**Hand-over after the visit: household window cleaning robot**

The customer moulds housings and winds small motors. It wants a finished appliance to fill its own lines, sold to several retailers under their own names. They need a robot that clings to a vertical pane by suction and walks on two round cloth pads, for people who can't safely reach the outside of their windows. Panes are framed.

What they ask for:

- 100,000 a year.
- Ex-works cost of US$35, without adapter and remote control.
- It must lie in a carton insert of 325 × 160 × 95 mm, cloths on, and weigh no more than 1.25 kg dry.
- Suction of 2,800 Pa. Each pad must turn against 1 N m of drag while it wipes.
- It runs from their stock adapter: 24 V, 3.75 A, on a 4 m lead. The rating plate will say 72 W. The angled plug has a 5.5 mm barrel for a 2.5 mm pin, and is held by a nut on an M8 × 0.75 neck.
- If the mains fail, it must stay on the glass for at least 15 minutes, so that somebody can fetch it.
- It tethers to their 3.5 mm braided rope.
- It carries 50 ml of water and mists the glass itself. Users will spill while filling, and that water must not reach the electrics.
- Rooms reach 40 °C behind sunny glass.
- The infrared remote must work from either side of the pane.
- One hand must be enough to put it on and take it off. Cloths come off for washing without tools.
- A new retailer's name must not mean a change to a housing tool.

They have presses, a tool shop and assembly benches, and would like to keep them busy. They have no fixed view on how anything is made or who supplies it. Returns hurt them more than anything, and a robot that falls off is the return they fear most.

**Design reasoning**

**Staying on the glass**

The heaviest robot the brief allows is 1.25 kg plus 50 g of water, which pulls down with 12.8 N. Pad size comes first, because it sets both the grip and the drag.

The insert would take two pads of 160 mm. Suction force grows with the square of the diameter, but drag torque grows with its cube, so they would need (160/145)³ = 1.34 times the torque of 145 mm pads. I take 145 mm, with the axes 147 mm apart so that the cloths clear each other by 2 mm. Inside each cloth a ring presses it on the glass between radii of 48 and 66 mm. Taking the seal at the middle, 57 mm, each pad is held by 2,800 × π × 0.057² = 29 N. At a friction of 0.6 it drags with 0.6 × 29 × 0.057 = 1.0 N m, just what the brief allows.

To walk, one pad stands still while its drive swings the body round it, and the other spins and wipes. Then they swap. I limit the swing to 25 degrees each way, where the weight turns the body with 12.8 × 0.0735 × sin 25° = 0.4 N m. The wiping pad turns against the swing at five times its rate, so that the drag on its centre, 147 mm away, roughly cancels its torque. I estimate that the standing pad then uses more than 90 per cent of its grip at a friction of 0.6 if the robot weighs 1.1 kg, and all of it at 1.3 kg. That is thin, and I come back to it.

One fan in the middle serves both pads. Two fans would let one pad leak without weakening the other, but they double the dearest motor. A closed 62 mm impeller at 23,600 rpm has a tip speed of 77 m/s. 2,800 Pa is 0.4 of ρu² (1.2 × 77² = 7,100 Pa), which backward-curved blades can give. I allow for 3 l/s leaking through the cloths. The fan motor is brushless, because it runs all the time and worn brushes would drop the robot.

**Turning one pad, holding the other**

The drives must give 1 N m and also hold a standing pad. An upright motor with spur gears would raise the cover's ends to the height of its middle and could be driven backwards by the pad. So each motor lies parallel to the glass with a worm on its shaft. The worm turns a 31-tooth wheel, whose 12-tooth pinion turns a gear of 48: 124 to 1. The worm's lead angle is 7.1 degrees, which holds only with the help of the motor's own drag.

The cost aim decides the motor. It is a standard brushed can of size 385, 24 V and 9,000 rpm, with moulded gears and no encoder. A motion chip on the main board measures the swing, and a rise in motor current shows the window frame. The wheel idles at 9,000/124 = 73 rpm. If the gearing passes 58 per cent, 1 N m asks 1/(124 × 0.58) = 14 mN m of the motor, at about 52 rpm.

The load path at 1 N m:

- The output gear's teeth carry 1/0.024 = 42 N.
- The worm pushes with 0.25/0.0124 = 20 N on a 683 ball bearing of its own, which spares the motor's bearings.
- The 12 mm wheel shaft runs in two 6801 bearings 14 mm apart. With 12.8 N at the glass, the lower one carries 12.8 × 36/14 = 33 N. The gear's teeth add up to 26 N, and the sum is little for its size.
- A 10 mm hexagon drives the wheel.

The output gear is nylon, moulded onto its shaft. Its mesh has 0.4 mm of tip clearance, because 1.6 per cent of swelling adds 0.39 mm to its radius. The compound gear is acetal, which hardly swells. A straight-pull mould can't release the slanted worm-wheel teeth, so they are hobbed afterwards.

I expect the motor cans to reach about 95 °C in a 40 °C room. ABS would creep there, so the base and the gearbox lids, which grip them, are PC-ABS. About half of each can stands out of its gear case into the fan's exhaust. The other shells are plain ABS, which also serves the cost.

**Air below, water beside, wires above**

The height is a stack. The cloth is 4 mm thick and the base starts at 18 mm. The suction duct is shut at 32 mm by an inner cover on a silicone gasket. The fan motor's face lies at 49 mm, and its rear boss ends at 77.5 mm. Only the middle needs that height, so the cover falls away on both sides of a spine about 70 mm wide, and the spine becomes the handle. A finger pocket on each side holds 17 vents of 2.6 mm. All 34 give 180 mm², so 3 l/s leaves at 17 m/s.

The gear trains sit in closed cases outside the duct, away from wet air. Where wheel and base meet, a felt ring on soft foam makes the seal. It presses with 4 N and costs about 0.05 N m.

The tank fills the space along one flank, with its outlet near the tank's lower end as the robot hangs, over a piezo mist disc. The filler neck rises through a well in the cover. The well has a floor, and a foam ring seals it round the neck, so spilt water runs off over the flank.

The main board lies over the upper drive and the battery beside the lower one. A small board at the waist looks at the pane between the pads, with lamps and a second infrared receiver. Each of the eight leads at the main board has a plug of its own kind. Combs on the fan housing hold six of them, and none crosses a turning joint.

**Making, building and opening it**

At 100,000 a year, moulding pays for every shell, and at 45 seconds a shot one cavity needs 1,250 hours. The badge is a separate moulding glued into a dish, so a new retailer changes only that small tool. Worms and shafts are turned, and the motor plates are stamped.

Everything drops into the base from above: gear pins, shafts, motors, compound gears, lids, duct cover, fan, tank, two boards and battery. The cover's two leads have loops, so they are plugged in with it held 70 mm off. Five screws from below close it, and then the seals and wheels go on. For service the wheels come off first, because the pads hide those screws. The cloth rings snap over the wheels at six catches with 45-degree barbs, and pull off by hand.

**Against the brief**

The open points below hold up the release, first of all the wheels' stop on a slip or leak.

- Size: met, 292 × 145 × 83.5 mm over cloths and badge, and about 300 mm long with the rope's knot; the insert has 325 × 160 × 95 mm.
- Mass: met by estimate, 1.1 kg against 1.25 kg; to be summed from the pieces and weighed.
- Suction of 2,800 Pa: to be tested with worn cloths.
- 1 N m at each pad: met by calculation (2 N m at the 1.2 A limit, against 1.05 N m with the felt), but only at half duty, since the pads wipe in turn. The can temperature is to be tested.
- 72 W: by estimate the fan takes 27 W, the drives 15 W each, mist and logic 4 W, 61 W in all. The plate states the input in normal use, so this meets it by estimate. The most that all circuits can draw while it cleans is 3.7 A, or 89 W: above the plate's 72 W, and only just inside the adapter's 3.75 A. That holds only if both wheel drives share 1.45 A; at 1.2 A each it is 4.65 A, so they need a common limit. To be tested, the peak on the adapter too.
- Plug and rope: both fit. The socket has the M8 × 0.75 neck, and the rope's eye is about 5 mm. Whether the eye holds a fall is to be worked out and tested.
- 15 minutes without mains: the wheels stop and the slowed fan draws 1.5 A from 0.6 Ah, so 24 minutes at best, from a full pack. Nothing yet stops a start on an empty one, which the controller must refuse. To be tested with aged cells.
- 50 ml: about 51 ml brim-full, with nothing to spare; to be measured. About 1 ml lies below the outlet.
- Spilt water: to be tested, also with a full tank hanging, because the vent in the filler cap then lies up to 95 mm below the water level. That is 930 Pa; a 0.6 mm hole holds back 4 × 0.072/0.0006 = 480 Pa, so it can weep, and needs a valve or a place at the tank's upper end.
- Remote from both sides: a receiver faces each way; range to be tested.
- One hand, and cloths off without tools: provided for, if the holding hand reaches the button, 39 mm beyond the finger pockets; else it must move. The fingers cover some of the vents while they hold the spine, so suction in the hand is to be tested, and so is the ring's pull, about 50 N by estimate.
- New names without a housing tool: met.
- 40 °C rooms: only the cans' heat is estimated; the battery's and boards' is to be worked out.
- US$35: not costed yet, so open. The brushed motors, moulded gears, single fan and missing encoders serve it.

The main weak spot is grip. Below a friction of about 0.6, as on very wet glass, I expect the standing pad to slip while the other wipes. Larger pads would raise the drag too. The other weakness is the shared duct: a bad leak under one pad weakens both. For either, the controller stops both wheels and runs the fan at full speed as soon as the motion chip reports a slip or the pressure sensor a loss of suction. The chip needs an accelerometer beside its gyro, because a gyro alone feels a turn but not a straight slide; the model has only the gyro so far. At 2,800 Pa the two resting pads hold the weight down to a friction of 12.8/(2 × 29) = 0.22; at a friction of 0.6 they hold it down to 12.8/(0.6 × 2 × π × 0.057²) = 1,050 Pa. Whether it feels a slow slide and reacts in time has to be tested on soaped glass and with a leak under one pad, and slippery panes may stay partly unwiped. Wiping those needs more suction or a lighter robot; whether they may be left is to be asked of the customer.

design.py (build123d, millimetres) builds the pieces and their assembly, and ends with product, the parts list, where each made piece names the folder of its shop programs. Its other words: bodies: what moves as one, the first standing still; joins: how the copies of a body hold; joints: a tree, each at 0 in the pose drawn; stops: copies that meet at the end of a range; couples: gears, screws, belts and cables; followers: pushed along until they touch; cables: drawn only; order: each copy with the way it comes from, and how far; show: about six seconds of the product at work; stands: false if it is held, hung or bolted down; mounted: what a wall, door or bench holds; yearly: how many are made in a year; spec: the ratings, loads, sizes and flows of such a product; drives: what moves each axis; tools: tool points with their payload. Part 1 of 3:

FILE: design.py
"""Window cleaning robot that hangs on the pane by suction and walks on two round cloth pads.

Its pieces are drawn in the robot's own axes: X along the body toward the indicator window, Y toward the filler cap, Z away from the glass.
"""

import functools
import math

from build123d import *


WALL, RIB, DRAFT = 2, 1.4, 0.7  # of the mouldings
HANG_Z = 235

# Outline: two round ends and a waist. Rows are (inset from the outline, height)
END_X, END_R, WAIST = 72, 68.5, 61.5
BASE_Z, RIM_Z, LEDGE_Z, SHOULDER_Z = 18, 29.5, 41.6, 50.5
FLOOR_Z = BASE_Z + WALL
FLANK, FLANK_R = [(0, RIM_Z), (1.2, 40), (3.4, LEDGE_Z), (5, SHOULDER_Z), (17, 62.5), (22, 90)], 1.5
TRAY = [(2, BASE_Z), (0.6, 19.6), (0, RIM_Z)]
LIP, LIP_Z, LIP_PLAY = 1.4, 31.5, 0.15  # lap joint between base and cover
TRAY_ROOM = [(3.8, FLOOR_Z), (2.8, 21), (2.4, LIP_Z)]

# Cover: an arched spine between two scoops, with a recess at each end
CROWN = [(0, 83.3, 85), (72, 72.5, 125), (144, 53.8, 165)]  # x, height, radius across
SCOOP_R, SCOOP_Y, SCOOP_LEAN, SCOOP_COVE = 205, 35, 12, 6
DECK_Z, DECK_FALL, CREST_R = 57, 3, 2.5
SPINE_WALL = 3.4  # of which the finger pockets take half
RECESS = [(0, -18, 6), (105, -61.5, 6), (105, 61.5, 6), (0, 18, 6)]  # from its inner end
RECESS_X, RECESS_LEAN, RECESS_BLEND = 63.5, 33, 2
FLOORS = {1: (63, 8), -1: (64.6, 9)}  # each recess: height at its inner end, fall in degrees
GRIP_L, GRIP_DEPTH, GRIP_Z, GRIP_TOP = 97, 1.7, 61.5, (73.2, 67.6)  # finger pocket; its top in the middle and at the ends
VENTS, VENT_D, VENT_PITCH, VENT_Z, VENT_ARC = 17, 2.6, 4.7, 70.8, 200
BADGE_D, BADGE_Z, BADGE_EDGE, BADGE_H, DISH_D, DISH_Z = 31.6, 80.1, 2.2, 3.4, 38, 80.5
WINDOW, WINDOW_APEX, WINDOW_T = [(4.3, 14), (39.4, 23.8)], 44.3, 1.2  # corners along the recess floor
LAMPS, LAMP_D = [(92.6, 10.8), (92.6, -10.8), (78, 0)], 3  # blue, green, red
EYE_AT, EYE_D = (99.5, 0), 7  # opening for the infrared receiver
LABEL_AT, LABEL_L, LABEL_W, LABEL_R, LABEL_T = 8, 11.6, 33.4, 1, 0.25
BUTTON_X, BUTTON_D, BUTTON_Z, BUTTON_H, BEZEL_D, BEZEL_T = -87.7, 12, 55.3, 7, 17, 1
BUTTON_FLANGE_D, BUTTON_FLANGE, BUTTON_PLAY, BEZEL_NECK = 14.2, 1.2, 0.2, 14.6
BUTTON_PRELOAD, BUTTON_TRAVEL = 0.2, 1.6  # the switch closes after 1.1, and its rubber stem takes the rest
SOCKET_X, SOCKET_Z, SOCKET_THREAD, SOCKET_NECK = -116.3, 55, 8, 6.5
SOCKET_SEAT = 17  # the flat under the socket's nut, with room for an 11 mm socket wrench
SOCKET_FLATS = 7.2  # they keep the socket from turning in its hole
ROPE_X, ROPE_D, ROPE_EYE, ROPE_GROOVE, ROPE_NOTCH_Z = -133.5, 3.5, 5, 9, 22.5
SEAT_Z = LEDGE_Z - 0.3  # floor of the rope's groove
CAP_PLAN, CAP_WALL, CAP_FLAP = [(-6, 41, 4), (28, 41, 4), (28, 75, 4), (-6, 75, 4)], 2.4, 1.2
CAP_ROWS = [(2.1, LEDGE_Z), (3.9, SHOULDER_Z + 0.2), (10.3, DECK_Z + 0.1)]
WELL_Z, WELL_T = 45.6, 1.7  # floor of the filler well, which sheds spilt water over the flank
CAP_VENT = 0.6  # lets air in as the water goes
CAP_TAB, CAP_TAB_Z = [(-4, 58, 1.2), (4, 58, 1.2), (4, 61, 1.2), (-4, 61, 1.2)], (45, 47.5)
COVER_SCREWS = [(118.7, 32.7), (118.7, -32.7), (-118.7, 32.7), (-118.7, -32.7), (-26, -46)]
POST_Z, POST_D, POST_BORE = 42, 9.2, 6.2
SUPPLY_D, CLEAT_AT, CLEAT_Z = 1.6, (-88, -21.5), 46.5  # the supply wires, and the two ribs that grip them

# Self-tapping screws (diameter, length), and the holes and bosses for each diameter
CASE_SCREW, FAN_SCREW, SHORT_SCREW, SMALL_SCREW = (2.9, 9.5), (2.9, 13), (2.6, 8), (2.2, 6.5)
PILOT, CLEAR, BOSS = {2.9: 2.2, 2.6: 2, 2.2: 1.7}, {2.9: 3.3, 2.6: 3, 2.5: 2.8, 2.2: 2.6}, {2.9: 6.2, 2.6: 5.6, 2.2: 4.8}

# Gear train of the wheel at +X; the other is the same, turned half round
WHEEL_X = 73.5
SPUR_M, PINION_TEETH, GEAR_TEETH, PINION_SHIFT, GEAR_SHIFT = 1, 12, 48, 0.4, -0.55  # 0.4 at the tips and 0.35 of backlash: the nylon gear may swell 1.6 per cent
WORM_M, WORM_TEETH, WORM_PITCH_D, BACKLASH = 0.8, 31, 6.4, 0.12  # 124 to 1 in all: the wheel idles at 72 rpm
PINION_FILLET, GEAR_FILLET, WORM_WHEEL_FILLET = 0.25, 0.5, 0.3  # at the roots of the teeth
WORM_WHEEL_LEAD = math.pi * WORM_TEETH * WORM_PITCH_D  # of its helical teeth, which slant at the worm's lead angle
PIN_ANGLE, SPUR_CENTRES = -50, SPUR_M * (PINION_TEETH + GEAR_TEETH) / 2
PIN_AT = (WHEEL_X + SPUR_CENTRES * math.cos(math.radians(PIN_ANGLE)), SPUR_CENTRES * math.sin(math.radians(PIN_ANGLE)))
PIN_D, PIN_L, PIN_Z, PIN_BOSS, END_PLAY = 3, 22, 19.5, 7.4, 0.2
PINION_Z, PINION_H, WORM_WHEEL_H, WORM_WHEEL_DISH = 24, 8, 6, (3.7, 9.2, 3.6)  # the dish: from radius, to radius, depth
GEAR_Z, GEAR_H, GEAR_HUB_Z, GEAR_HUB_H, GEAR_HUB_D, GEAR_WEB, GEAR_RIM_R = 24.5, 6.5, 25.1, 6.4, 19.5, 2.2, 19.8
BEARING_BORE, BEARING_D, BEARING_W, BEARING_Z, BEARING_LEDGE = 12, 21, 5, (19.5, 33.5), 18.6  # size 6801, sealed
SEAT_PLAY, CRUSH, CRUSH_RIBS = 0.15, 0.2, 8  # on the diameter of a bearing's seat, and of its ribs
SHAFT_Z, SHAFT_FLATS, SHAFT_CORNERS, SHAFT_FLATS_L, COLLAR_D = 9.3, 10, 11.4, 9.5, 14.5  # the hexagon presses the wheel's socket with 7 MPa at 1 N m
SHAFT_TAP, SHAFT_PITCH, SHAFT_TAP_L, SHAFT_DRILL_L = 4, 0.7, 8, 10.5

# Drive motor of size 385, its plate and its worm
MOTOR_X, MOTOR_Z = 78, PINION_Z + PINION_H + WORM_WHEEL_H / 2  # the motor's face and axis
MOTOR_Y = PIN_AT[1] - (WORM_M * WORM_TEETH + WORM_PITCH_D) / 2
MOTOR_D, MOTOR_L, MOTOR_SHAFT, MOTOR_SHAFT_L, MOTOR_BOSS, MOTOR_HOLES = 27.7, 37.8, 2.3, 12, 10, 16
MOTOR_CAP, MOTOR_TAP_L, MOTOR_TABS, MOTOR_TAB_L, FAN_TAP_L = 5.5, 3, 18.3, 5, 4
PLATE_T, PLATE_W, PLATE_TOP, PLATE_R, PLATE_HOLE = 1.5, 24, 13, (1.5, 10), MOTOR_BOSS + 0.1  # corner radii at its foot and top
WORM_LEAD, WORM_D, WORM_ROOT = math.pi * WORM_M, WORM_PITCH_D + 2 * WORM_M, WORM_PITCH_D - 2.5 * WORM_M
WORM_START, WORM_FROM, WORM_TO, WORM_SHOULDER = 3.5, 8.5, 21, 24.8  # from the motor's face
WORM_HUB, WORM_BORE, WORM_BORE_L, WORM_DRILL = 4.2, MOTOR_SHAFT, 9.2, 2.1
KNURL_D, KNURL_RIDGES, KNURL_AT = 2.38, 12, (6.5, 11.5)  # on the motor's shaft; its ridges bite into the worm's bore
WORM_GAP = WORM_LEAD / 2 - 2.5 * WORM_M * math.tan(math.radians(20))  # width of the groove at its root
THRUST_BORE, THRUST_D, THRUST_W, SADDLE_T = 3, 7, 3, 1.35  # the bearing of size 683 that takes the worm's thrust, and its pocket's walls
WORM_JOURNAL, WORM_END, SADDLE_X = THRUST_BORE + 0.006, WORM_SHOULDER + THRUST_W + 0.3, MOTOR_X + WORM_SHOULDER + THRUST_W / 2
CRADLES, CRADLE_T, CRADLE_Z = (48, MOTOR_X - 1), 1.6, (28, 41.5)  # ribs that grip the can; their edges in base and lid

# Closed case round each gear train, with a lid of its own; the motor's brush end stands out of it, into the fan's exhaust
CASE_X, CASE_Y, CASE_NECK_X = (48, 109), (-54.3, 25.3), 62
CASE = [(CASE_NECK_X, CASE_Y[0], 2), (CASE_X[1], CASE_Y[0], 17), (CASE_X[1], CASE_Y[1], 25), (CASE_X[0], CASE_Y[1], 25), (CASE_X[0], -14.7, 22), (CASE_NECK_X, -22.8, 3)]
INNER_WALL, SPLIT_Z, LID_FLANGE = 1.6, 32, 2.1
LID_Z = SPLIT_Z + WALL
HUMP_X, HUMP_W, HUMP_Z, HUMP_R = (CASE_NECK_X + 0.6, 83), 29.5, 49.6, 13  # hood over the motor
GEAR_BAY, GEAR_BAY_Z = [(MOTOR_X, CASE_Y[0], 3), (CASE_X[1], CASE_Y[0], 17), (CASE_X[1], -8.4, 13), (MOTOR_X, -8.4, 8)], 41.5
LID_SCREWS, LUG_D = {(72, -61): (0, 5.5), (115.8, -12): (-5.5, 0), (106.5, 24): (-4, -4), (50.5, 23.2): (4, -4)}, 7  # each lug, and its reach back to the flange
LID_RIBS = [((49, 0), (62, 0)), ((55, 12), (98, 12)), ((58, -17), (58, 18)), ((WHEEL_X, 11.5), (WHEEL_X, 25)), ((92, -7.5), (92, 24))]
STOP_X, GUIDE_Y, FLOOR_RIBS, FLOOR_RIB_R = MOTOR_X + PLATE_T + 0.95, PLATE_W / 2 + 0.15 + RIB / 2, 6, 26.3
BASE_RIBS = [*(((STOP_X, MOTOR_Y + side * 5), (STOP_X, MOTOR_Y + side * GUIDE_Y), RIB, 27) for side in (1, -1)),  # the pocket of the motor plate: its stops
             *(((MOTOR_X - 1.5, MOTOR_Y + side * GUIDE_Y), (STOP_X + 1, MOTOR_Y + side * GUIDE_Y), RIB, 26.5) for side in (1, -1)),  # and its sides
             *(((SADDLE_X + 2, MOTOR_Y + y), (CASE_X[1] + 0.3, MOTOR_Y + y), RIB, 29) for y in (4, 0, -4)),  # struts behind the worm's bearing
             ((CASE_X[1] - 0.5, 8), (137.9, 8), 1.2, 25), ((CASE_X[1] + 1, -12), (137.3, -12), 1.2, 25)]  # from the case to the end wall

# Suction duct from a port over each wheel to the fan. Its wall lies under the fan housing's, which presses the gasket evenly
DUCT_X, DUCT_Y, DUCT_BULGE = 43.2, 17.5, (28.5, 18.5, 33.3)  # the bulge round the fan: x at its foot, x and y at its top
DUCT = [(DUCT_X, -DUCT_Y, 4), (DUCT_X, DUCT_Y, 4), (DUCT_BULGE[0], DUCT_Y, 4), (*DUCT_BULGE[1:], 27), (-DUCT_BULGE[1], DUCT_BULGE[2], 27), (-DUCT_BULGE[0], DUCT_Y, 4)]
DUCT += [(-x, -y, r) for x, y, r in DUCT]
PORT_R = 39.5  # from the wheel's axis
GASKET_T, GASKET_SQUEEZE, GASKET_LEG, GASKET_LEG_H, SKIRT_H, SKIRT_T = 1.5, 0.3, 0.8, 2, 3, 1.2
DUCT_Z = SPLIT_Z - GASKET_T + GASKET_SQUEEZE

# Fan
INLET_D, INLET_H, HOUSING_R, HOUSING_EDGE, FAN_Z, FAN_LUG_R, FAN_LUG_ANGLE, FAN_LUG_T = 19, 2.6, 36, 5, 49, 41.5, 35, 2.5
FAN_LUGS = [(sx * FAN_LUG_R * math.cos(math.radians(FAN_LUG_ANGLE)), sy * FAN_LUG_R * math.sin(math.radians(FAN_LUG_ANGLE))) for sx in (1, -1) for sy in (1, -1)]
FAN_MOTOR_D, FAN_MOTOR_L, FAN_HOLES, FAN_LEAD_ANGLE, FAN_LEAD_DROP, COLLAR_R, COLLAR_T, COLLAR_H = 36, 26, 19, 3, 4, 21.5, 1.8, 9
FAN_SHAFT, FAN_SHOULDER, FAN_THREAD, FAN_SHAFT_L, FAN_NUT_AT, FAN_NUT_FLATS, FAN_NUT_H = 4, 8.5, 3, 15, 11.5, 5.5, 2.4  # lengths from the motor's face
IMPELLER_D, IMPELLER_EYE, IMPELLER_Z, IMPELLER_HUB, IMPELLER_HUB_H, BACK_T, SHROUD_T = 62, 22.6, 36.7, 7.6, 9.3, 1.3, 1.5
BLADES, BLADE_H, BLADE_T, BLADE_SEAT, BLADE_WAY = 9, 6, 1.2, 0.5, [(13, 0), (22, 36), (29.5, 62)]  # the way: radius, angle
VANES, VANE_H, VANE_WAY = 14, 2.2, [(22.4, 0), (27, 8), (30, 26)]
COMBS, COMB_T, COMB_L, COMB_H = {90: ("supply", "switch", "lower motor", "mist"), -90: ("battery",), 0: ("upper motor",)}, 1.2, 6, 5.5  # by angle: the leads that each grips, from the collar out
RIDGE_W, RIDGE_H = 0.6, 0.3  # energy director of the ultrasonic welds

# Pads; heights count from the glass
PAD_D, CLOTH_T, RING_H, RING_EDGE = 145, 4, 6.8, 3
HEM_D, HEM_W, HEM_T, HEM_Z = 120, 4, 1, RING_H + 2 * CLOTH_T  # the elastic on the cloth's back
RING_R, RING_PARTING, RING_LEDGE, RING_PLAY = PAD_D / 2 - CLOTH_T, 6.5, 8, 0.3
STUDS, STUD_R, STUD_D, STUD_H = 36, 62, 1.2, 1.2  # they drive the cloth
WHEEL_R, WHEEL_Z, WHEEL_TOP, WHEEL_WALL, WHEEL_HUB, WHEEL_FLOOR = 56, 6, 13.3, 1.8, 16.6, 2
SPOKES, SPOKE_T, KEY_W, KEY_H = 12, 2, 4, 1.8
RIM_LEAD, RIM_LEAD_Z, KEY_FLARE, KEY_FLARE_H = 1.3, 9, 2, 4.5  # lead-ins: the ring finds its seat from 2 mm aside and 3 degrees turned
CATCHES, CATCH_W, CATCH_T, CATCH_GAP, CATCH_TOP, BARB = 6, 8, 1, 1.7, 15.6, 0.45
FELT_R, FELT_T, FOAM_T, FOAM_SQUEEZE = (40, 43), 1, 3, 0.75  # the wheel's seal: felt on soft foam
TRACK_R, TRACK_Z = (FELT_R[0] - 1.5, FELT_R[1] + 1.5), BASE_Z - FOAM_T + FOAM_SQUEEZE - FELT_T  # on which the felt runs

# Water tank of 50 ml, and the mist nozzle
TANK = [(-13, 38.3, 3), (13, 38.3, 10), (27, 30.3, 10), (108, 30.3, 4), (108, 51, 4), (89, 61.2, 40), (66, 61.6, 60), (21, 55.3, 100), (-13, 55.5, 3)]
TANK_WALL, TANK_TOP, TANK_FOOT, TANK_BOSS_H, TONGUE_H = 1.4, 42.5, -0.25, 8.6, 1.5
NECK_AT, NECK_D, NECK_TOP, PLUG_DEPTH = (11, 47), 8, 50, 5.5
NECK_ROOT, NECK_SEAL_D, NECK_SEAL_T = 11, 17, 2
TANK_SCREWS = [(12.5, 47), (98, 43)]
NOZZLE_AT, NOZZLE_HOLE, NOZZLE_Z, NOZZLE_WIRE_X = (-2.5, 46.8), 8, 17.2, -15.6
DISC_D, DISC_T, DISC_TAIL, MIST_SEAL_D, MIST_SEAL_BORE, MIST_SEAL_H = 13.8, 0.7, 2.4, 16, 12, 3.4

# Battery and boards
PACK_AT, PACK_L, PACK_W, PACK_PLAY, PACK_PAD = (-68.5, -42.7), 55, 29.4, 0.7, (45, 22, 2, 1)  # the largest cells in their sleeve; the pad: length, width, corner, thickness
BOARD_T, BOARD_Z, BOARD_X, BOARD_R, BOARD_Y, BOARD_LOBE, BOARD_CORNER = 1.6, 45.5, 36, 51, (-21, 38), (87, -38), 2
BOARD_HOLES = [(66, -16), (60.5, 15.8), (102, 15)]
SENSOR_AT, CHIMNEY_D, CHIMNEY_BORE, SENSOR_SEAL_T, SENSOR_SEAL_SQUEEZE = (41.2, 11), 10.4, 4.4, 2, 0.6
WAIST_AT, WAIST_L, WAIST_W, WAIST_Z, WAIST_HOLES = (-2, -48.5), 32, 16, 29, [(-12, 0), (12, 0)]
WAIST_LAMPS, WAIST_EYE, WAIST_SOCKET = [(-6, -5), (6, -5)], (0, -3.5), (0, 4.6)
SWITCH_H, SWITCH_L, SWITCH_W, SWITCH_HOLES, SWITCH_PADS = 5, 16, 34, [(0, -13), (0, 13)], [(5, -6.5), (5, 6.5)]
BOARD_TOP, SWITCH_Z = BOARD_Z + BOARD_T, BUTTON_Z + BUTTON_PRELOAD - SWITCH_H
# JST series: pitch, end pin to end, width, height, height with the plug, amperes
JST = {"ZH": (1.5, 1.5, 3.5, 4.5, 5.8, 1), "PH": (2, 1.95, 4.5, 6, 8, 2), "XH": (2.5, 2.45, 5.75, 7, 9.8, 3), "VH": (3.96, 1.95, 8.5, 9.4, 16.5, 10)}
WIRE_GAP = 0.05  # between the wires of a lead
SOCKET_ROW, VH_HOLE, VH_OFFSET = 50.5, 1.7, 0.55  # the posts of a VH socket stand off its middle
# Each lead has a plug of its own kind: series, pins, place on the main board
SOCKETS = {"waist": ("PH", 4, (SOCKET_ROW, -16.8)), "battery": ("VH", 3, (SOCKET_ROW, -8.6)), "fan": ("VH", 4, (SOCKET_ROW, 1.2)), "supply": ("VH", 2, (SOCKET_ROW, 11)),
           "upper motor": ("PH", 2, (SOCKET_ROW, 19)), "switch": ("PH", 3, (SOCKET_ROW, 25)), "lower motor": ("XH", 2, (SOCKET_ROW, 31.5)), "mist": ("ZH", 2, (41, 33.5))}
WIRE_D = {"waist": 0.9, "battery": 1.6, "fan": 1.6, "supply": SUPPLY_D, "upper motor": 1.2, "switch": 1, "lower motor": 1.2, "mist": 1}

# Supply plug with its lead, and the rope's knot
NUT_FLATS, NUT_H, LOCK_NUT_H, PLUG_D, PLUG_TOP, PLUG_ARM_Z, PLUG_ARM_L, LEAD_D = 11, 2, 3, 10, 73.5, 68.5, 27, 3.5
FERRITE_X, FERRITE_D, FERRITE_L = SOCKET_X - 97, 10, 24
KNOT_X, KNOT_Z = ROPE_X - 9.5, 42

UP = (0, 0, 1)
BOTTOM = (Align.CENTER, Align.CENTER, Align.MIN)
TOP = (Align.CENTER, Align.CENTER, Align.MAX)


# ---------------------------------------------------------------- Sketches and features that many pieces use


def tan(angle):
    return math.tan(math.radians(angle))


def shifted(places, by):
    return [(by[0] + x, by[1] + y) for x, y in places]


def at_height(places, z):
    return [(x, y, z) for x, y in places]


def peanut(inset, z):
    """The waisted outline, drawn in by inset."""
    waist_r = (END_X**2 + WAIST**2 - END_R**2) / (2 * (END_R - WAIST))
    r = END_R - inset
    x, y = END_X - r * END_X / (waist_r + END_R), r * (waist_r + WAIST) / (waist_r + END_R)
    with BuildLine() as outline:
        for s in (1, -1):
            ThreePointArc((s * x, -s * y, z), (s * (END_X + r), 0, z), (s * x, s * y, z))
            ThreePointArc((s * x, s * y, z), (0, s * (WAIST - inset), z), (-s * x, s * y, z))
    return Face(outline.wire())


def plan(corners, grow=0.0, z=0.0):
    """An outline through corners (x, y, radius), anticlockwise, grown all round."""
    arcs = []
    for before, here, after in zip(corners[-1:] + corners[:-1], corners, corners[1:] + corners[:1]):
        p = Vector(*here[:2], z)
        u, v = (p - Vector(*before[:2], z)).normalized(), (Vector(*after[:2], z) - p).normalized()
        turn = math.copysign(1, u.cross(v).Z)
        m, n = (Vector(w.Y, -w.X) * turn for w in (u, v))
        centre, r = p - (m + n) * (here[2] / (1 + m.dot(n))), here[2] + turn * grow
        arcs.append([centre + w * r for w in (m, (m + n).normalized(), n)])
    return Face(Wire([e for a, b in zip(arcs, arcs[1:] + arcs[:1]) for e in (Edge.make_three_point_arc(*a), Edge.make_line(a[2], b[0]))]))


def oblong(x0, x1, y0, y1, r):
    return [(x0, y0, r), (x1, y0, r), (x1, y1, r), (x0, y1, r)]


def profile(points):
    """A half section through points (radius, height)."""
    with BuildSketch(Plane.XZ) as section:
        Polygon(*points, align=None)
    return section.sketch.face()


def ruled(sections):
    with BuildPart() as body:
        loft(sections, ruled=True)
    return body.solid()


def drafted(corners, grow, root, tip, draft=DRAFT):
    """An outline drawn from height root to height tip, where it has that growth; it widens toward the root."""
    return ruled([plan(corners, grow + abs(tip - root) * tan(draft), root), plan(corners, grow, tip)])


def turned(points, at=(0, 0)):
    """A half section revolved about an upright axis."""
    with BuildPart() as body:
        revolve(profile(points), Axis.Z)
    return body.solid().moved(Location((*at, 0)))


def peg(d, root, tip, at=(0, 0), draft=DRAFT):
    """A boss or a cored hole, d across at its tip."""
    return turned([(0, root), (d / 2 + abs(tip - root) * tan(draft), root), (d / 2, tip), (0, tip)], at)


def post(d, root, tip, blend=0.6):
    """A boss that stands free on a floor, blended into it."""
    r = d / 2 + (tip - root) * tan(DRAFT)
    with BuildPart() as boss:
        with BuildSketch(Plane.XZ):
            with BuildLine():
                Polyline((r, root + blend), (d / 2, tip), (0, tip), (0, root), (r + blend, root))
                RadiusArc((r + blend, root), (r, root + blend), 1.1 * blend)
            make_face()
        revolve(axis=Axis.Z)
    return boss.part


def seat(d, mouth, floor, lead_in=0.5, draft=0.0):
    """A blind hole with a lead-in, d across at its floor."""
    r, way = d / 2, math.copysign(lead_in, floor - mouth)
    return turned([(0, mouth), (r + 0.5, mouth), (r + abs(floor - mouth) * tan(draft), mouth + way), (r, floor), (0, floor)])


def pilot(size, mouth, floor):
    """The cored hole for a self-tapping screw."""
    return seat(PILOT[size], mouth, floor, draft=0.5)


def rib(a, b, t, root, tip, draft=DRAFT):
    """A straight rib from a to b, t thick at its tip."""
    run = Vector(*b) - Vector(*a)
    place = Plane((Vector(*a) + Vector(*b)) / 2, x_dir=run, z_dir=UP)
    sections = [(2 * abs(tip - root) * tan(draft), root), (0, tip)]
    return ruled([Face.make_rect(run.length + more, t + more, place.offset(z)) for more, z in sections])


def lug(at, reach, root, tip):
    """A flat ear round a screw, which reaches back to its piece."""
    run = Vector(*reach)
    with BuildPart() as ear:
        with BuildSketch(Plane((*at, root), x_dir=run, z_dir=UP)):
            Circle(LUG_D / 2)
            Rectangle(run.length, LUG_D, align=(Align.MIN, Align.CENTER))
        extrude(amount=tip - root)
    return ear.part


def rod(d, start, end):
    run = Vector(*end) - Vector(*start)
    return Solid.make_cylinder(d / 2, run.length, Plane(start, z_dir=run))


def arc_slot(r0, r1, angle, z0, z1):
    """A sector of a ring, evenly about +X."""
    with BuildPart() as sector:
        revolve(profile([(r0, z0), (r1, z0), (r1, z1), (r0, z1)]), Axis.Z, angle)
    return sector.part.rotate(Axis.Z, -angle / 2)


def band(corners, rows):
    """A wall along an outline, through rows of (inner growth, outer growth, height)."""
    return ruled([plan(corners, outer, z) for _, outer, z in rows]) - ruled([plan(corners, inner, z) for inner, _, z in rows])


def wall_round(corners, top):
    """A wall on the base's floor, round that outline."""
    draft = (top - FLOOR_Z) * tan(DRAFT)
    return band(corners, [(-draft, INNER_WALL + draft, FLOOR_Z), (0, INNER_WALL, top)])


def hexagon(across, z):
    with BuildSketch(Plane.XY.offset(z)) as section:
        RegularPolygon(across / 2, 6, major_radius=False)
    return section.sketch.face()


def washer(bore, d, t):
    with BuildPart() as part:
        with BuildSketch():
            Circle(d / 2)
            Circle(bore / 2, mode=Mode.SUBTRACT)
        extrude(amount=t)
    return part.part


def teeth(module, count, shift, root_fillet, z, turn=0.0):
    """The outline of an involute gear of 20 degrees with rounded roots, with a tooth at that turn from +X."""
    pitch = module * count / 2
    base, root, tip = pitch * math.cos(math.radians(20)), pitch + module * (shift - 1.25), pitch + module * (shift + 1)
    thickness = module * (math.pi / 2 + 2 * shift * tan(20)) - BACKLASH
    centre, form = root + root_fillet, root + 0.9 * root_fillet  # radii of the fillet's centre, and of its end on the flank
    start = max(base, form)

    def involute(r):
        return math.tan(math.acos(base / r)) - math.acos(base / r)

    def half_tooth(r):
        return thickness / (2 * pitch) + involute(pitch) - involute(max(r, base))

    def polar(r, angle):
        return Vector(r * math.cos(angle), r * math.sin(angle), z)

    def on_flank(r, middle, side):
        return polar(r, middle + side * half_tooth(r))

    def on_root(middle, side):
        return polar(root, middle + side * (half_tooth(centre) + root_fillet / centre))

    edges, step = [], 2 * math.pi / count
    for a in (math.radians(turn) + k * step for k in range(count)):
        for side in (-1, 1):
            foot = on_root(a, side)
            edges += [Edge.make_tangent_arc(foot, Vector(side * foot.Y, -side * foot.X), on_flank(form, a, side)),
                      Edge.make_three_point_arc(*(on_flank(r, a, side) for r in (start, (start + tip) / 2, tip)))]
            if form < base:
                edges.append(Edge.make_line(on_flank(form, a, side), on_flank(base, a, side)))
        edges += [Edge.make_line(on_flank(tip, a, -1), on_flank(tip, a, 1)), Edge.make_line(on_root(a, 1), on_root(a + step, -1))]
    return Face(Wire(edges))


# ---------------------------------------------------------------- Cover and what sits in it


def crown(wall):
    """The arched top, lofted through its sections."""
    sections, half = [], END_R + 3.5
    for x, top, r in [(-x, top, r) for x, top, r in CROWN[:0:-1]] + CROWN:
        sag = half**2 / (2 * (r - wall))
        edge = top - wall - sag
        sides = Wire.make_polygon([(x, half, edge), (x, half, 10), (x, -half, 10), (x, -half, edge)], close=False)
        sections.append(Wire([Edge.make_bezier((x, -half, edge), (x, 0, edge + 2 * sag), (x, half, edge)), *sides.edges()]))
    return Solid.make_loft(sections)


def scoop(wall, drop):
    """The long hollow on the +Y side of the spine: a deck, a cove and a leaning wall; deeper by wall and by drop."""
    foot, deck, wide, high = SCOOP_R + wall - drop * tan(SCOOP_LEAN), DECK_Z - drop, 100, 40
    with BuildPart() as hollow:
        with BuildSketch(Plane.XZ) as section:
            Polygon((foot - wide, deck - wide * tan(DECK_FALL)), (foot, deck), (foot + high * tan(SCOOP_LEAN), deck + high), (foot - wide, deck + high), align=None)
            fillet(section.vertices().sort_by_distance((foot, deck, 0))[0], SCOOP_COVE)
        revolve(axis=Axis.Z, revolution_arc=60)
    return hollow.solid().rotate(Axis.Z, -120).moved(Location((0, SCOOP_Y + SCOOP_R, 0)))


def recess_floor(end, below=0.0):
    """The sloping floor of a recess; its x runs down toward that end of the robot."""
    z, fall = FLOORS[end]
    return Plane((end * RECESS_X, 0, z), x_dir=(end, 0, -tan(fall)), z_dir=(end * tan(fall), 0, 1)).offset(-below)


def floor_z(x):
    z, fall = FLOORS[math.copysign(1, x)]
    return z - (abs(x) - RECESS_X) * tan(fall)


def recess(end, wall):
    with BuildPart() as hollow:
        add(drafted(RECESS, wall * tan(45 - RECESS_LEAN / 2), 25, 0, RECESS_LEAN))
        if not wall:
            fillet(hollow.faces().sort_by(Axis.Z)[0].edges(), RECESS_BLEND)
    return hollow.part.moved(recess_floor(end, wall).location)


def inward(rows, wall):
    """Rows of (inset, height), one wall further in."""
    points = [Vector(*p) for p in rows]
    normals = [Vector((b - a).Y, -(b - a).X).normalized() for a, b in zip(points, points[1:])]
    return [tuple(p + (m + n) * (wall / (1 + m.dot(n))))[:2] for p, m, n in zip(points, normals[:1] + normals, normals + normals[-1:])]


def flank(wall):
    """Skirt, ledge, band and chamfer."""
    with BuildPart() as body:
        loft([peanut(*row) for row in (inward([(0, RIM_Z - 2), *FLANK[1:]], wall) if wall else FLANK)], ruled=True)
        if not wall:
            fillet([e for e in body.edges() if round(e.center().Z, 2) in (FLANK[1][1], SHOULDER_Z)], FLANK_R)
    return body.part


@functools.cache
def skin(wall=0):
    """The cover as one solid; with a wall, the room inside it."""
    with BuildPart() as body:
        add(crown(wall))
        with PolarLocations(0, 2):
            add(scoop(SPINE_WALL if wall else 0, wall), mode=Mode.SUBTRACT)
        if not wall:
            fillet([e for e in body.edges() if e.length > GRIP_L and (e @ 0.5).Z > CROWN[1][1]], CREST_R)
        add([recess(end, wall) for end in FLOORS], mode=Mode.SUBTRACT)
        if not wall:
            brows = [e for e in body.edges() if abs((e @ 0.5).Y) < 1 and (e @ 0.5).Z > CROWN[1][1] and DISH_D < abs((e @ 0.5).X) < RECESS_X]
            fillet(brows, RECESS_BLEND)
        add(flank(wall), mode=Mode.INTERSECT)
    return body.part


def window_outline(grow, z):
    """The tapered window at a height over its recess floor; its edge leans in, so that its seat leaves the mould."""
    (x0, y0), (x1, y1), g = *WINDOW, grow + z * tan(12)
    with BuildSketch(Plane.XY.offset(z)) as outline:
        with BuildLine():
            Polyline((x1 + g, y1 + g), (x0 - g, y0 + g), (x0 - g, -y0 - g), (x1 + g, -y1 - g))
            ThreePointArc((x1 + g, -y1 - g), (WINDOW_APEX + g, 0), (x1 + g, y1 + g))
        make_face()
        fillet(outline.vertices(), 1.5 + g)
    return outline.sketch.face()


def window_seat(grow, z0, z1):
    return ruled([window_outline(grow, z) for z in (z0, z1)]).moved(recess_floor(1).location)


@functools.cache
def grip(reach=END_R):
    """The finger pocket in the spine's +Y wall, with its row of exhaust vents."""
    half, (middle, end) = GRIP_L / 2, GRIP_TOP
    vents = []
    for x in ((k - VENTS // 2) * VENT_PITCH for k in range(VENTS)):
        z = VENT_Z - x**2 / (2 * VENT_ARC)
        y = SCOOP_Y + SCOOP_R - math.sqrt((SCOOP_R + (z - DECK_Z) * tan(SCOOP_LEAN)) ** 2 - x**2)
        vents.append(rod(VENT_D, (x, y, z), (x, y - SPINE_WALL - 0.8, z)))
    with BuildPart() as pocket:
        with BuildSketch(Plane.XZ.offset(-reach)) as outline:
            with BuildLine():
                Polyline((half, end), (half, GRIP_Z), (-half, GRIP_Z), (-half, end))
                ThreePointArc((-half, end), (0, middle), (half, end))
            make_face()
            fillet(outline.vertices(), 2)
        extrude(amount=reach)
        add(scoop(GRIP_DEPTH, WALL), mode=Mode.INTERSECT)
        add(vents)
    return pocket.part


def rope_way(width):
    """A slot from the rope's eye out through the end of the robot."""
    return oblong(ROPE_X - 15, ROPE_X + width / 2, -width / 2, width / 2, width / 2 - 0.1)


def cover_hollows():
    """The seats in the cover's outside: badge, window, socket nut, rope and filler cap."""
    r, dish, sky = BADGE_D / 2 + 0.2, DISH_D / 2, CROWN[0][1] + 1
    return [turned([(0, BADGE_Z), (r, BADGE_Z), (r, DISH_Z), (dish - 0.8, DISH_Z), (dish + 2.2, sky), (0, sky)]),
            window_seat(0.1, -WINDOW_T, 0.5),
            peg(SOCKET_SEAT, sky, SOCKET_Z, (SOCKET_X, 0)),
            drafted(rope_way(ROPE_GROOVE), 0, sky, SEAT_Z, 3),
            drafted(CAP_PLAN, 0, sky, WELL_Z, 1)]


def cover_holes():
    """The holes through the cover, each with the height at which it is narrowest."""
    places = [(SOCKET_THREAD + 0.2, SOCKET_X, 0, SOCKET_Z - WALL / 2),
              *((LAMP_D, x, y, floor_z(x) - WINDOW_T - 0.6) for x, y in LAMPS),
              (EYE_D, *EYE_AT, floor_z(EYE_AT[0]) - WINDOW_T - 0.9),
              (BEZEL_NECK + 0.2, BUTTON_X, 0, floor_z(BUTTON_X) - WALL / 2),
              (ROPE_EYE, ROPE_X, 0, SEAT_Z - 0.7),
              (NECK_ROOT + 0.4, *NECK_AT, WELL_Z - WELL_T / 2)]
    holes = [waisted_hole(*place) for place in places]
    holes[0] &= rib((SOCKET_X - SOCKET_THREAD, 0), (SOCKET_X + SOCKET_THREAD, 0), SOCKET_FLATS + 0.15, RIM_Z, DECK_Z + 5, 0)
    return [(hole, place[3]) for hole, place in zip(holes, places)]


def waisted_hole(d, x, y, z):
    """A hole whose two core pins meet at height z."""
    return turned([(0, z - 12), (d / 2 + 12 * tan(DRAFT), z - 12), (d / 2, z), (d / 2 + 4 * tan(DRAFT), z + 4), (0, z + 4)], (x, y))


@functools.cache
def cover_room():
    """The room inside the cover, round its bosses and wells."""
    root, eye_z = FLOORS[-1][0], LIP_Z + 0.3
    with BuildPart() as room:
        add(skin(WALL))
        # Screw bosses, cored right up to the wall, and a light tube over each lamp
        with Locations(*COVER_SCREWS):
            add(peg(BOSS[2.9], root, POST_Z) - pilot(2.9, POST_Z, root), mode=Mode.SUBTRACT)
        with Locations(*shifted(SWITCH_HOLES, (BUTTON_X, 0))):
            add(peg(BOSS[2.2], root, SWITCH_Z) - pilot(2.2, SWITCH_Z, root), mode=Mode.SUBTRACT)
        with Locations(*LAMPS):
            add(peg(LAMP_D + 2.4, root, BOARD_TOP + 4), mode=Mode.SUBTRACT)
        # Two ribs grip the supply wires, so that their solder tags take no pull
        with Locations(CLEAT_AT):
            with GridLocations(0, SUPPLY_D + 1.3, 1, 2):
                add(rib((-3, 0), (3, 0), 1.2, root, CLEAT_Z, 0.5), mode=Mode.SUBTRACT)
        # The wall follows each seat
        add([peg(DISH_D - 2, BADGE_Z + 3, BADGE_Z - WALL, draft=50),
             window_seat(1.5, -WINDOW_T - 1.7, 0),
             peg(SOCKET_SEAT + 3, SOCKET_Z + 3, SOCKET_Z - WALL, (SOCKET_X, 0), 20),
             drafted(CAP_PLAN, WALL, root, WELL_Z - WELL_T, 1),
             drafted(rope_way(ROPE_GROOVE + 2 * WALL), 0, root, SEAT_Z - WALL, 3)], mode=Mode.SUBTRACT)
        add(peg(SOCKET_SEAT - 2, SOCKET_Z - 6, SOCKET_Z - WALL, (SOCKET_X, 0)))
        # The rope's tube, tied to the end wall, and the rebate for the base's lip
        add([peg(ROPE_EYE + 3.4, LEDGE_Z, eye_z, (ROPE_X, 0)), rib((ROPE_X - 8, 0), (ROPE_X - 2, 0), 3, LEDGE_Z, eye_z)], mode=Mode.SUBTRACT)
        extrude(peanut(LIP - LIP_PLAY, RIM_Z - 1), eye_z - RIM_Z + 1, dir=UP)
    return room.part


@functools.cache
def make_cover():
    with BuildPart() as cover:
        add(skin())
        add(cover_room(), mode=Mode.SUBTRACT)
        add(cover_hollows(), mode=Mode.SUBTRACT)
        with PolarLocations(0, 2):
            add(grip(), mode=Mode.SUBTRACT)
        add([hole for hole, _ in cover_holes()], mode=Mode.SUBTRACT)
    return cover.part


def make_window():
    """Dark, but it lets the lamps and infrared through."""
    with BuildPart() as window:
        loft([window_outline(0, z) for z in (-WINDOW_T, 0)], ruled=True)
    return window.part


def make_badge():
    r = BADGE_D / 2
    with BuildPart() as badge:
        with BuildSketch(Plane.XZ):
            with BuildLine():
                Polyline((0, BADGE_H), (0, 0), (r, 0), (r, BADGE_EDGE))
                TangentArc((0, BADGE_H), (r, BADGE_EDGE), tangent=(1, 0))
            make_face()
        revolve(axis=Axis.Z)
    return badge.part


def make_label():
    with BuildPart() as label:
        with BuildSketch():
            RectangleRounded(LABEL_L, LABEL_W, LABEL_R)
        extrude(amount=LABEL_T)
    return label.part


def bezel_seat():
    """The recess floor as the button's ring sees it: the ring's origin is the end of its neck."""
    return Plane((0, 0, floor_z(BUTTON_X) - BUTTON_Z - BUTTON_FLANGE), z_dir=recess_floor(-1).z_dir)


def make_button_ring():
    """Guides the button; the end of its neck is the button's outer stop."""
    with BuildPart() as ring:
        add(peg(BEZEL_NECK - 0.2, BUTTON_H + 1, 0))
        split(bisect_by=bezel_seat(), keep=Keep.BOTTOM)
        with BuildSketch(bezel_seat()):
            Circle(BEZEL_D / 2)
        extrude(amount=BEZEL_T, taper=12)
        add(peg(BUTTON_D + BUTTON_PLAY, BUTTON_H + 1, 0, draft=0.5), mode=Mode.SUBTRACT)
    return ring.part


def make_button():
    """Its stem rests on the switch, and its skirt stops on the board."""
    r, flange, foot, wall = BUTTON_D / 2, BUTTON_FLANGE_D / 2, SWITCH_Z + BUTTON_TRAVEL - BUTTON_Z, 1.2
    stem = [(0, BUTTON_H), (0, 0), (wall + 0.1, 0), (wall + 0.2, BUTTON_H - 1.7)]
    inside = [(r - wall - 0.1, BUTTON_H - 2), (r - wall, 0), (flange - wall - 0.1, -0.8), (flange - wall, foot)]
    outside = [(flange - 0.1, foot), (flange, 0), (flange, BUTTON_FLANGE), (r, BUTTON_FLANGE), (r - 0.05, BUTTON_H - 1), (r - 0.6, BUTTON_H - 0.5)]
    with BuildPart() as button:
        with BuildSketch(Plane.XZ):
            with BuildLine():
                Polyline(*stem, *inside, *outside)
                TangentArc(stem[0], outside[-1], tangent=(1, 0))
            make_face()
        revolve(axis=Axis.Z)
    return button.part


def make_filler_cap():
    """A flap that wraps over the shoulder, with a hollow plug for the tank's neck and a tab to lift it by."""
    top, r, tip = CAP_ROWS[-1][1], NECK_D / 2, NECK_TOP - PLUG_DEPTH
    under = inward([(CAP_ROWS[0][0] - 0.2, LEDGE_Z - 1), *CAP_ROWS[1:]], CAP_FLAP)[:2] + [(CAP_ROWS[-1][0] - 0.6, top - CAP_WALL)]
    plug = [(r - 1.6, top), (r + 1.5, top), (r + 1.5, NECK_TOP), (r + 0.2, NECK_TOP), (r + 0.2, tip + 1), (r - 0.5, tip), (r - 1.7, tip)]
    with BuildPart() as cap:
        loft([peanut(*row) for row in CAP_ROWS], ruled=True)
        add(drafted(CAP_PLAN, -0.1, top + 1, LEDGE_Z - 1, 1), mode=Mode.INTERSECT)
        loft([peanut(*row) for row in under], ruled=True, mode=Mode.SUBTRACT)
        add(turned(plug, NECK_AT) & ruled([peanut(inset + 1, z - 0.5) for inset, z in CAP_ROWS]))
        add(drafted(CAP_TAB, 0, *CAP_TAB_Z, 3))
        add(peg(CAP_VENT, top - CAP_WALL - 0.5, top, NECK_AT, 10), mode=Mode.SUBTRACT)
    return cap.part


# ---------------------------------------------------------------- Base, gear cases and suction duct

MIST_WIRE_WAY = oblong(NOZZLE_WIRE_X - 1.4, NOZZLE_AT[0], NOZZLE_AT[1] - 1.6, NOZZLE_AT[1] + 1.6, 1)


def along_motor(d, x0, x1):
    return rod(d, (x0, MOTOR_Y, MOTOR_Z), (x1, MOTOR_Y, MOTOR_Z))


def cradle(x, y0, y1, root, tip):
    """A rib that grips the motor's can."""
    return rib((x, y0), (x, y1), CRADLE_T, root, tip) - along_motor(MOTOR_D - 0.08, x - 5, x + 5)


def saddle():
    """The pocket that holds the worm's bearing sideways and both ways along the worm."""
    r, t, top = THRUST_D / 2, THRUST_W + 0.1, MOTOR_Z + THRUST_D / 2 - 0.5
    taper = (MOTOR_Z - FLOOR_Z) * tan(0.5)
    with BuildPart() as pocket:
        with Locations((SADDLE_X, MOTOR_Y)):
            add(rib((0, -r - SADDLE_T), (0, r + SADDLE_T), t + 2 * SADDLE_T, FLOOR_Z, top, 0.5))
            add([rib((0, taper - r), (0, r - taper), t - 2 * taper, top, FLOOR_Z, 0.5), rib((0, -r), (0, r), t, top, top - 0.6, 35)], mode=Mode.SUBTRACT)
            add(rib((-t, 0), (t, 0), THRUST_D - 1.6, top, MOTOR_Z - r + 0.8), mode=Mode.SUBTRACT)  # clear of worm and inner ring
            add(rib((-t / 2 - 0.5, 0), (t / 2 + 0.5, 0), RIB, FLOOR_Z, MOTOR_Z - r))
    return pocket.part


def bearing_seat(mouth, floor):
    """The seat of a wheel bearing: wider than the ring, with ribs that the ring crushes."""
    lead_in = abs(floor - mouth) - BEARING_W + 0.5
    full = mouth + math.copysign(lead_in + 0.5, floor - mouth)
    with BuildPart() as room:
        add(seat(BEARING_D + SEAT_PLAY, mouth, floor, lead_in, DRAFT))
        with PolarLocations((BEARING_D - CRUSH) / 2 + 1, CRUSH_RIBS):
            add(turned([(0, mouth), (0.2, mouth), (1, full), (1, floor), (0, floor)]), mode=Mode.SUBTRACT)
    return room.part


@functools.cache
def make_base():
    """The black tray that carries everything."""
    bearing_top, pin_top = BEARING_Z[0] + BEARING_W, PINION_Z - END_PLAY
    with BuildPart() as base:
        loft([peanut(*row) for row in TRAY], ruled=True)
        extrude(peanut(LIP, RIM_Z), LIP_Z - RIM_Z, dir=UP)
        loft([peanut(*row) for row in TRAY_ROOM], ruled=True, mode=Mode.SUBTRACT)

        # Wall of the suction duct
        add(wall_round(DUCT, DUCT_Z))

        with PolarLocations(0, 2):
            # Wall of the gear case; seats of motor, worm and gear pin; bosses for lid and fan
            add(wall_round(CASE, SPLIT_Z) - along_motor(MOTOR_D - 0.08, CASE_NECK_X - 5, CASE_NECK_X + 5))
            add([cradle(x, MOTOR_Y - reach, MOTOR_Y + 13.4, FLOOR_Z, CRADLE_Z[0]) for x, reach in zip(CRADLES, (13.4, MOTOR_Y - CASE_Y[0] + 1))])
            add([saddle(), *(rib(a, b, t, FLOOR_Z, top) for a, b, t, top in BASE_RIBS)])
            with Locations(PIN_AT):
                add(peg(PIN_BOSS, FLOOR_Z, pin_top))
                add(seat(PIN_D - 0.025, pin_top, PIN_Z), mode=Mode.SUBTRACT)
            with Locations(*LID_SCREWS, *FAN_LUGS[:2]):
                add(peg(BOSS[2.9], FLOOR_Z, SPLIT_Z))
                add(pilot(2.9, SPLIT_Z, FLOOR_Z), mode=Mode.SUBTRACT)

            # The wheel's bearing on a ribbed floor, and under it the lip that centres the wheel's seal
            with Locations((WHEEL_X, 0)):
                add(peg(BEARING_D + 2 * WALL, FLOOR_Z, bearing_top))
                add(washer(2 * FELT_R[1] + 0.6, 2 * FELT_R[1] + 3, 1).moved(Pos(0, 0, BASE_Z - 1)))
                with PolarLocations(0, FLOOR_RIBS, 180 / FLOOR_RIBS):
                    add(rib((BEARING_D / 2 + 1, 0), (FLOOR_RIB_R, 0), RIB, FLOOR_Z, GEAR_Z - 1))
                add([bearing_seat(bearing_top, BEARING_Z[0]), peg(BEARING_LEDGE, BASE_Z, FLOOR_Z, draft=0)], mode=Mode.SUBTRACT)

            # The air port, inside the seal and outside the gear case
            add(drafted(DUCT, -0.6, FLOOR_Z + 0.5, BASE_Z - 0.5, 0) & peg(2 * PORT_R, BASE_Z - 1, FLOOR_Z + 1, (WHEEL_X, 0), 0), mode=Mode.SUBTRACT)

        # Hollow posts, up which the cover's screws are driven
        with Locations(*COVER_SCREWS):
            add(post(POST_D, FLOOR_Z, POST_Z))
            add(peg(POST_BORE, BASE_Z, POST_Z - WALL), mode=Mode.SUBTRACT)
        with Locations(*at_height(COVER_SCREWS, POST_Z)):
            Hole(CLEAR[2.9] / 2, WALL)

        # Posts of the waist board, and the holes through which its lamps and receiver look
        with Locations(*shifted(WAIST_HOLES, WAIST_AT)):
            add(post(BOSS[2.2], FLOOR_Z, WAIST_Z) - pilot(2.2, WAIST_Z, FLOOR_Z))
        with Locations(*at_height(shifted(WAIST_LAMPS, WAIST_AT), FLOOR_Z)):
            Hole(LAMP_D / 2, WALL)
        with Locations(*at_height(shifted([WAIST_EYE], WAIST_AT), FLOOR_Z)):
            Hole(2.5, WALL)

        # The ends of the battery's bay
        with Locations(PACK_AT):
            with GridLocations(PACK_L + RIB + 2 * PACK_PLAY, 0, 2, 1):
                add(rib((0, -12), (0, -4), RIB, FLOOR_Z, RIM_Z + 0.5))

        # Pocket for the mist nozzle and its wires, and the holes for the tank's screws
        add([peg(MIST_SEAL_D + 3.6, BASE_Z, NOZZLE_Z - 1.6, NOZZLE_AT, 10), drafted(MIST_WIRE_WAY, 1.4, BASE_Z, NOZZLE_Z - 1, 10)])
        add([peg(MIST_SEAL_D + 0.6, FLOOR_Z + 1, NOZZLE_Z, NOZZLE_AT), drafted(MIST_WIRE_WAY, 0, FLOOR_Z + 1, NOZZLE_Z + 0.5)], mode=Mode.SUBTRACT)
        with Locations((*NOZZLE_AT, NOZZLE_Z)):
            Hole(NOZZLE_HOLE / 2, WALL)
        with Locations(*at_height(TANK_SCREWS, FLOOR_Z)):
            Hole(CLEAR[2.6] / 2, WALL)

        # The rope's eye: a tube tied to the end wall, over a notch that keeps the rope off the pad
        with Locations((ROPE_X, 0)):
            add([peg(ROPE_EYE + 3.6, FLOOR_Z, LIP_Z), rib((-5.2, 0), (0, 0), ROPE_EYE + 3.8, FLOOR_Z, ROPE_NOTCH_Z + WALL), rib((-5.2, 0), (-2, 0), 3, FLOOR_Z, RIM_Z)])
            add(peg(ROPE_EYE - 0.2, LIP_Z + 1, ROPE_NOTCH_Z - 0.5), mode=Mode.SUBTRACT)
        add(drafted(rope_way(ROPE_EYE), 0.1, BASE_Z - 1, ROPE_NOTCH_Z), mode=Mode.SUBTRACT)
    return base.part


def hump(wall):
    """The hood over a drive motor; without a wall, the room in it."""
    x0, x1 = HUMP_X
    with BuildPart() as hood:
        with BuildSketch(Plane.XY.offset(SPLIT_Z + wall / 2)):
            with Locations(((x0 + x1) / 2, MOTOR_Y)):
                Rectangle(x1 - x0 + 2 * wall, HUMP_W + 2 * wall)
        extrude(amount=HUMP_Z - SPLIT_Z + wall / 2, taper=1)
        fillet(hood.edges().group_by(Axis.Z)[-1].filter_by(Axis.X), HUMP_R + wall)
        if wall:
            fillet([e for end in (0, -1) for e in hood.faces().sort_by(Axis.X)[end].edges() if e.center().Z > LID_Z], 2.5)
    return hood.part


def motor_gate():
    """The arch through which the motor's can leaves its gear case."""
    x0, x1, d = CASE_NECK_X - 4, CASE_NECK_X + 3, MOTOR_D - 0.08
    return along_motor(d, x0, x1) + rib((x0, MOTOR_Y), (x1, MOTOR_Y), d - 0.1, SPLIT_Z - 1, MOTOR_Z + 1, 3)

@functools.cache
def make_gearbox_lid():
    # Shuts one gear case, and is located by its bearing and gear pin alone. The upper one carries the main board
    bearing_top, pin_z = BEARING_Z[1] + BEARING_W + 0.1, PINION_Z + PINION_H + WORM_WHEEL_H + END_PLAY
    with BuildPart() as lid:
        add(drafted(CASE, LID_FLANGE, SPLIT_Z, LID_Z))
        add([lug(at, reach, SPLIT_Z, LID_Z) for at, reach in LID_SCREWS.items()])
        # Hoods over motor and gears; the bearing's boss; a grid of ribs; posts for the board
        add([hump(WALL), drafted(GEAR_BAY, WALL - 0.2, LID_Z, GEAR_BAY_Z + WALL), peg(BEARING_D + 2 * WALL, LID_Z, bearing_top + 2.4, (WHEEL_X, 0), 1.5)])
        add([rib(a, b, 1.1, LID_Z, LID_Z + WALL) for a, b in LID_RIBS])
        with Locations(*BOARD_HOLES):
            add(post(BOSS[2.6], LID_Z, BOARD_Z))
            add(pilot(2.6, BOARD_Z, LID_Z + 1), mode=Mode.SUBTRACT)

        # The rooms in the hoods, with the upper seats of motor, motor plate, worm bearing, gear pin and wheel bearing
        add(hump(0) - cradle(CRADLES[1], MOTOR_Y - 16, MOTOR_Y + 16, HUMP_Z + 1, CRADLE_Z[1]), mode=Mode.SUBTRACT)
        add([drafted(GEAR_BAY, -0.25, SPLIT_Z, GEAR_BAY_Z), motor_gate()], mode=Mode.SUBTRACT)
        add(rib((MOTOR_X + 0.3, MOTOR_Y), (HUMP_X[1] + 0.5, MOTOR_Y), RIB, HUMP_Z + 0.5, MOTOR_Z + PLATE_TOP))
        add(rib((SADDLE_X, MOTOR_Y - 2), (SADDLE_X, MOTOR_Y + 2), RIB, GEAR_BAY_Z + 0.5, MOTOR_Z + THRUST_D / 2))
        with Locations(PIN_AT):
            add(peg(PIN_BOSS, GEAR_BAY_Z + 0.5, pin_z))
            add(seat(PIN_D + 0.04, pin_z, PIN_Z + PIN_L + 0.3), mode=Mode.SUBTRACT)
        with Locations((WHEEL_X, 0)):
            add([bearing_seat(SPLIT_Z, bearing_top), peg(BEARING_LEDGE, bearing_top - 1, bearing_top + 0.7)], mode=Mode.SUBTRACT)
        with Locations(*at_height(LID_SCREWS, LID_Z)):
            Hole(CLEAR[2.9] / 2, WALL)
    return lid.part


def make_inner_cover():
    # Shuts the suction duct and is the fan's floor; the fan's screws hold it
    chimney_z, spigot, skirt = BOARD_Z - SENSOR_SEAL_T + SENSOR_SEAL_SQUEEZE, HOUSING_R - WALL - 0.1, -GASKET_LEG - 0.3
    with BuildPart() as lid:
        extrude(plan(DUCT, INNER_WALL + GASKET_LEG, SPLIT_Z), WALL, dir=UP)
        add([peg(2 * HOUSING_R + 3, SPLIT_Z, LID_Z, draft=0), *(lug((x, y), (-x / 5, -y / 5), SPLIT_Z, LID_Z) for x, y in FAN_LUGS)])
        with Locations(*at_height(FAN_LUGS, LID_Z)):
            Hole(CLEAR[2.9] / 2, WALL)
        # The skirt that finds the duct, inside the gasket
        add(band(DUCT, [(skirt - SKIRT_T + 0.05, skirt - 0.45, SPLIT_Z - SKIRT_H), (skirt - SKIRT_T, skirt, SPLIT_Z)]))

        # The fan's inlet, which reaches into the impeller's eye, and the spigot that centres the fan housing
        add(peg(INLET_D + 2.6, LID_Z, LID_Z + INLET_H))
        revolve(profile([(0, SPLIT_Z), (INLET_D / 2 + 1.2, SPLIT_Z), (INLET_D / 2, SPLIT_Z + 1.7), (INLET_D / 2, LID_Z + INLET_H), (0, LID_Z + INLET_H)]), Axis.Z, mode=Mode.SUBTRACT)
        revolve(profile([(spigot - 1.3, LID_Z), (spigot, LID_Z), (spigot - 0.1, LID_Z + 1), (spigot - 1.2, LID_Z + 1)]), Axis.Z)

        # The chimney that leads the vacuum to the main board's pressure sensor
        add(peg(CHIMNEY_D - 2.2, LID_Z, chimney_z, SENSOR_AT) - peg(CHIMNEY_BORE + 0.4, chimney_z, LID_Z, SENSOR_AT))
        with Locations((SENSOR_AT[0] - 1.3, SENSOR_AT[1], LID_Z)):
            Hole(0.75, WALL)
    return lid.part


def make_gasket():
    # A channel that is pushed onto the duct's wall and grips it from both sides, with a narrow bead for the inner cover
    inner, outer, middle = -GASKET_LEG, INNER_WALL + GASKET_LEG, INNER_WALL / 2
    with BuildPart() as gasket:
        add(band(DUCT, [(inner, outer, -GASKET_LEG_H), (inner, outer, GASKET_T / 2), (middle - 0.4, middle + 0.4, GASKET_T)]))
        add(band(DUCT, [(-0.3, INNER_WALL + 0.3, -GASKET_LEG_H), (0.05, INNER_WALL - 0.05, 0.6 - GASKET_LEG_H), (0.05, INNER_WALL - 0.05, 0)]), mode=Mode.SUBTRACT)
    return gasket.part


# ---------------------------------------------------------------- Fan


def blade(way, t, z):
    """The section of a blade or vane that curves through places (radius, angle)."""
    with BuildSketch(Plane.XY.offset(z)) as section:
        SlotArc(Edge.make_three_point_arc(*(Vector(r, 0).rotate(Axis.Z, angle) for r, angle in way)), t)
    return section.sketch.face()


def comb_slots(angle):
    """The radius at which each lead lies in the comb at that angle."""
    slots, r = {}, COLLAR_R + COLLAR_T
    for name in COMBS[angle]:
        slots[name], r = r + WIRE_D[name] / 2, r + WIRE_D[name] + COMB_T
    return slots


def make_fan_housing():
    # Vanes under its top take the swirl out of the air, which leaves between motor and collar and cools the motor
    height = FAN_Z - LID_Z
    with BuildPart() as room:
        add(peg(2 * (HOUSING_R - WALL) - 0.2, 0, height - WALL))
        fillet(room.edges().sort_by(Axis.Z)[-1], HOUSING_EDGE - WALL)
    with BuildPart() as housing:
        add(peg(2 * HOUSING_R - 0.4, 0, height))
        fillet(housing.edges().sort_by(Axis.Z)[-1], HOUSING_EDGE)
        add([lug((x, y), (-x / 5, -y / 5), 0, FAN_LUG_T) for x, y in FAN_LUGS])
        add(room.part, mode=Mode.SUBTRACT)
        with PolarLocations(0, VANES):
            add(ruled([blade(VANE_WAY, BLADE_T, height - WALL), blade(VANE_WAY, BLADE_T - 0.1, height - WALL - VANE_H)]))
        revolve(profile([(COLLAR_R, height), (COLLAR_R + COLLAR_T, height), (COLLAR_R + COLLAR_T - 0.15, height + COLLAR_H), (COLLAR_R + 0.15, height + COLLAR_H)]), Axis.Z)
        # Combs, which keep the leads clear of the cover as it closes
        for angle in COMBS:
            for name, r in comb_slots(angle).items():
                with PolarLocations(r + (WIRE_D[name] + COMB_T) / 2, 1, angle):
                    add(rib((0, -COMB_L / 2), (0, COMB_L / 2), COMB_T - 0.12, height - 1.5, height + COMB_H, 0.5))
        with PolarLocations(0, 4, 45):
            add(arc_slot(FAN_MOTOR_D / 2 - 0.5, COLLAR_R - 0.3, 70, height - WALL - 1, height + 1), mode=Mode.SUBTRACT)
        with Locations((0, 0, height)):
            Hole(MOTOR_BOSS / 2 + 0.1, WALL)
            with GridLocations(FAN_HOLES, 0, 2, 1):
                Hole(CLEAR[2.5] / 2, WALL)
        with Locations(*at_height(FAN_LUGS, FAN_LUG_T)):
            Hole(CLEAR[2.9] / 2, FAN_LUG_T)
    return housing.part


def make_impeller():
    # Back plate, hub and blades, over the shroud's inner face; a nut, which the drag tightens, draws it against the shaft's shoulder
    nut_z, shoulder_z = (FAN_Z - length - IMPELLER_Z for length in (FAN_NUT_AT, FAN_SHOULDER))
    hub, rim, back = IMPELLER_HUB / 2, IMPELLER_D / 2, BLADE_H + BACK_T
    with BuildPart() as impeller:
        revolve(profile([(0, nut_z), (hub - 0.4, nut_z), (hub, BLADE_H - 1), (hub + 1, BLADE_H), (rim, BLADE_H), (rim, back), (hub, back), (hub - 0.1, IMPELLER_HUB_H), (0, IMPELLER_HUB_H)]), Axis.Z)
        with PolarLocations(0, BLADES):
            add(ruled([blade(BLADE_WAY, BLADE_T + 0.16, BLADE_H), blade(BLADE_WAY, BLADE_T, -BLADE_SEAT)]))
        add(seat(FAN_SHAFT - 0.03, IMPELLER_HUB_H, shoulder_z), mode=Mode.SUBTRACT)
        Hole(FAN_THREAD / 2 + 0.1)
    return impeller.part


def make_impeller_shroud():
    # Its grooves centre it on the blades, and a ridge in each melts into the blade's edge
    with BuildPart() as shroud:
        with BuildSketch():
            Circle(IMPELLER_D / 2)
            Circle(IMPELLER_EYE / 2, mode=Mode.SUBTRACT)
        extrude(amount=-SHROUD_T)
        with BuildSketch():
            with PolarLocations(0, BLADES):
                add(blade(BLADE_WAY, BLADE_T + 0.15, 0))
        extrude(amount=BLADE_SEAT, dir=(0, 0, -1), mode=Mode.SUBTRACT)
        with PolarLocations(0, BLADES):
            add(ruled([blade(BLADE_WAY, RIDGE_W, -BLADE_SEAT), blade(BLADE_WAY, 0.1, RIDGE_H - BLADE_SEAT)]))
    return shroud.part
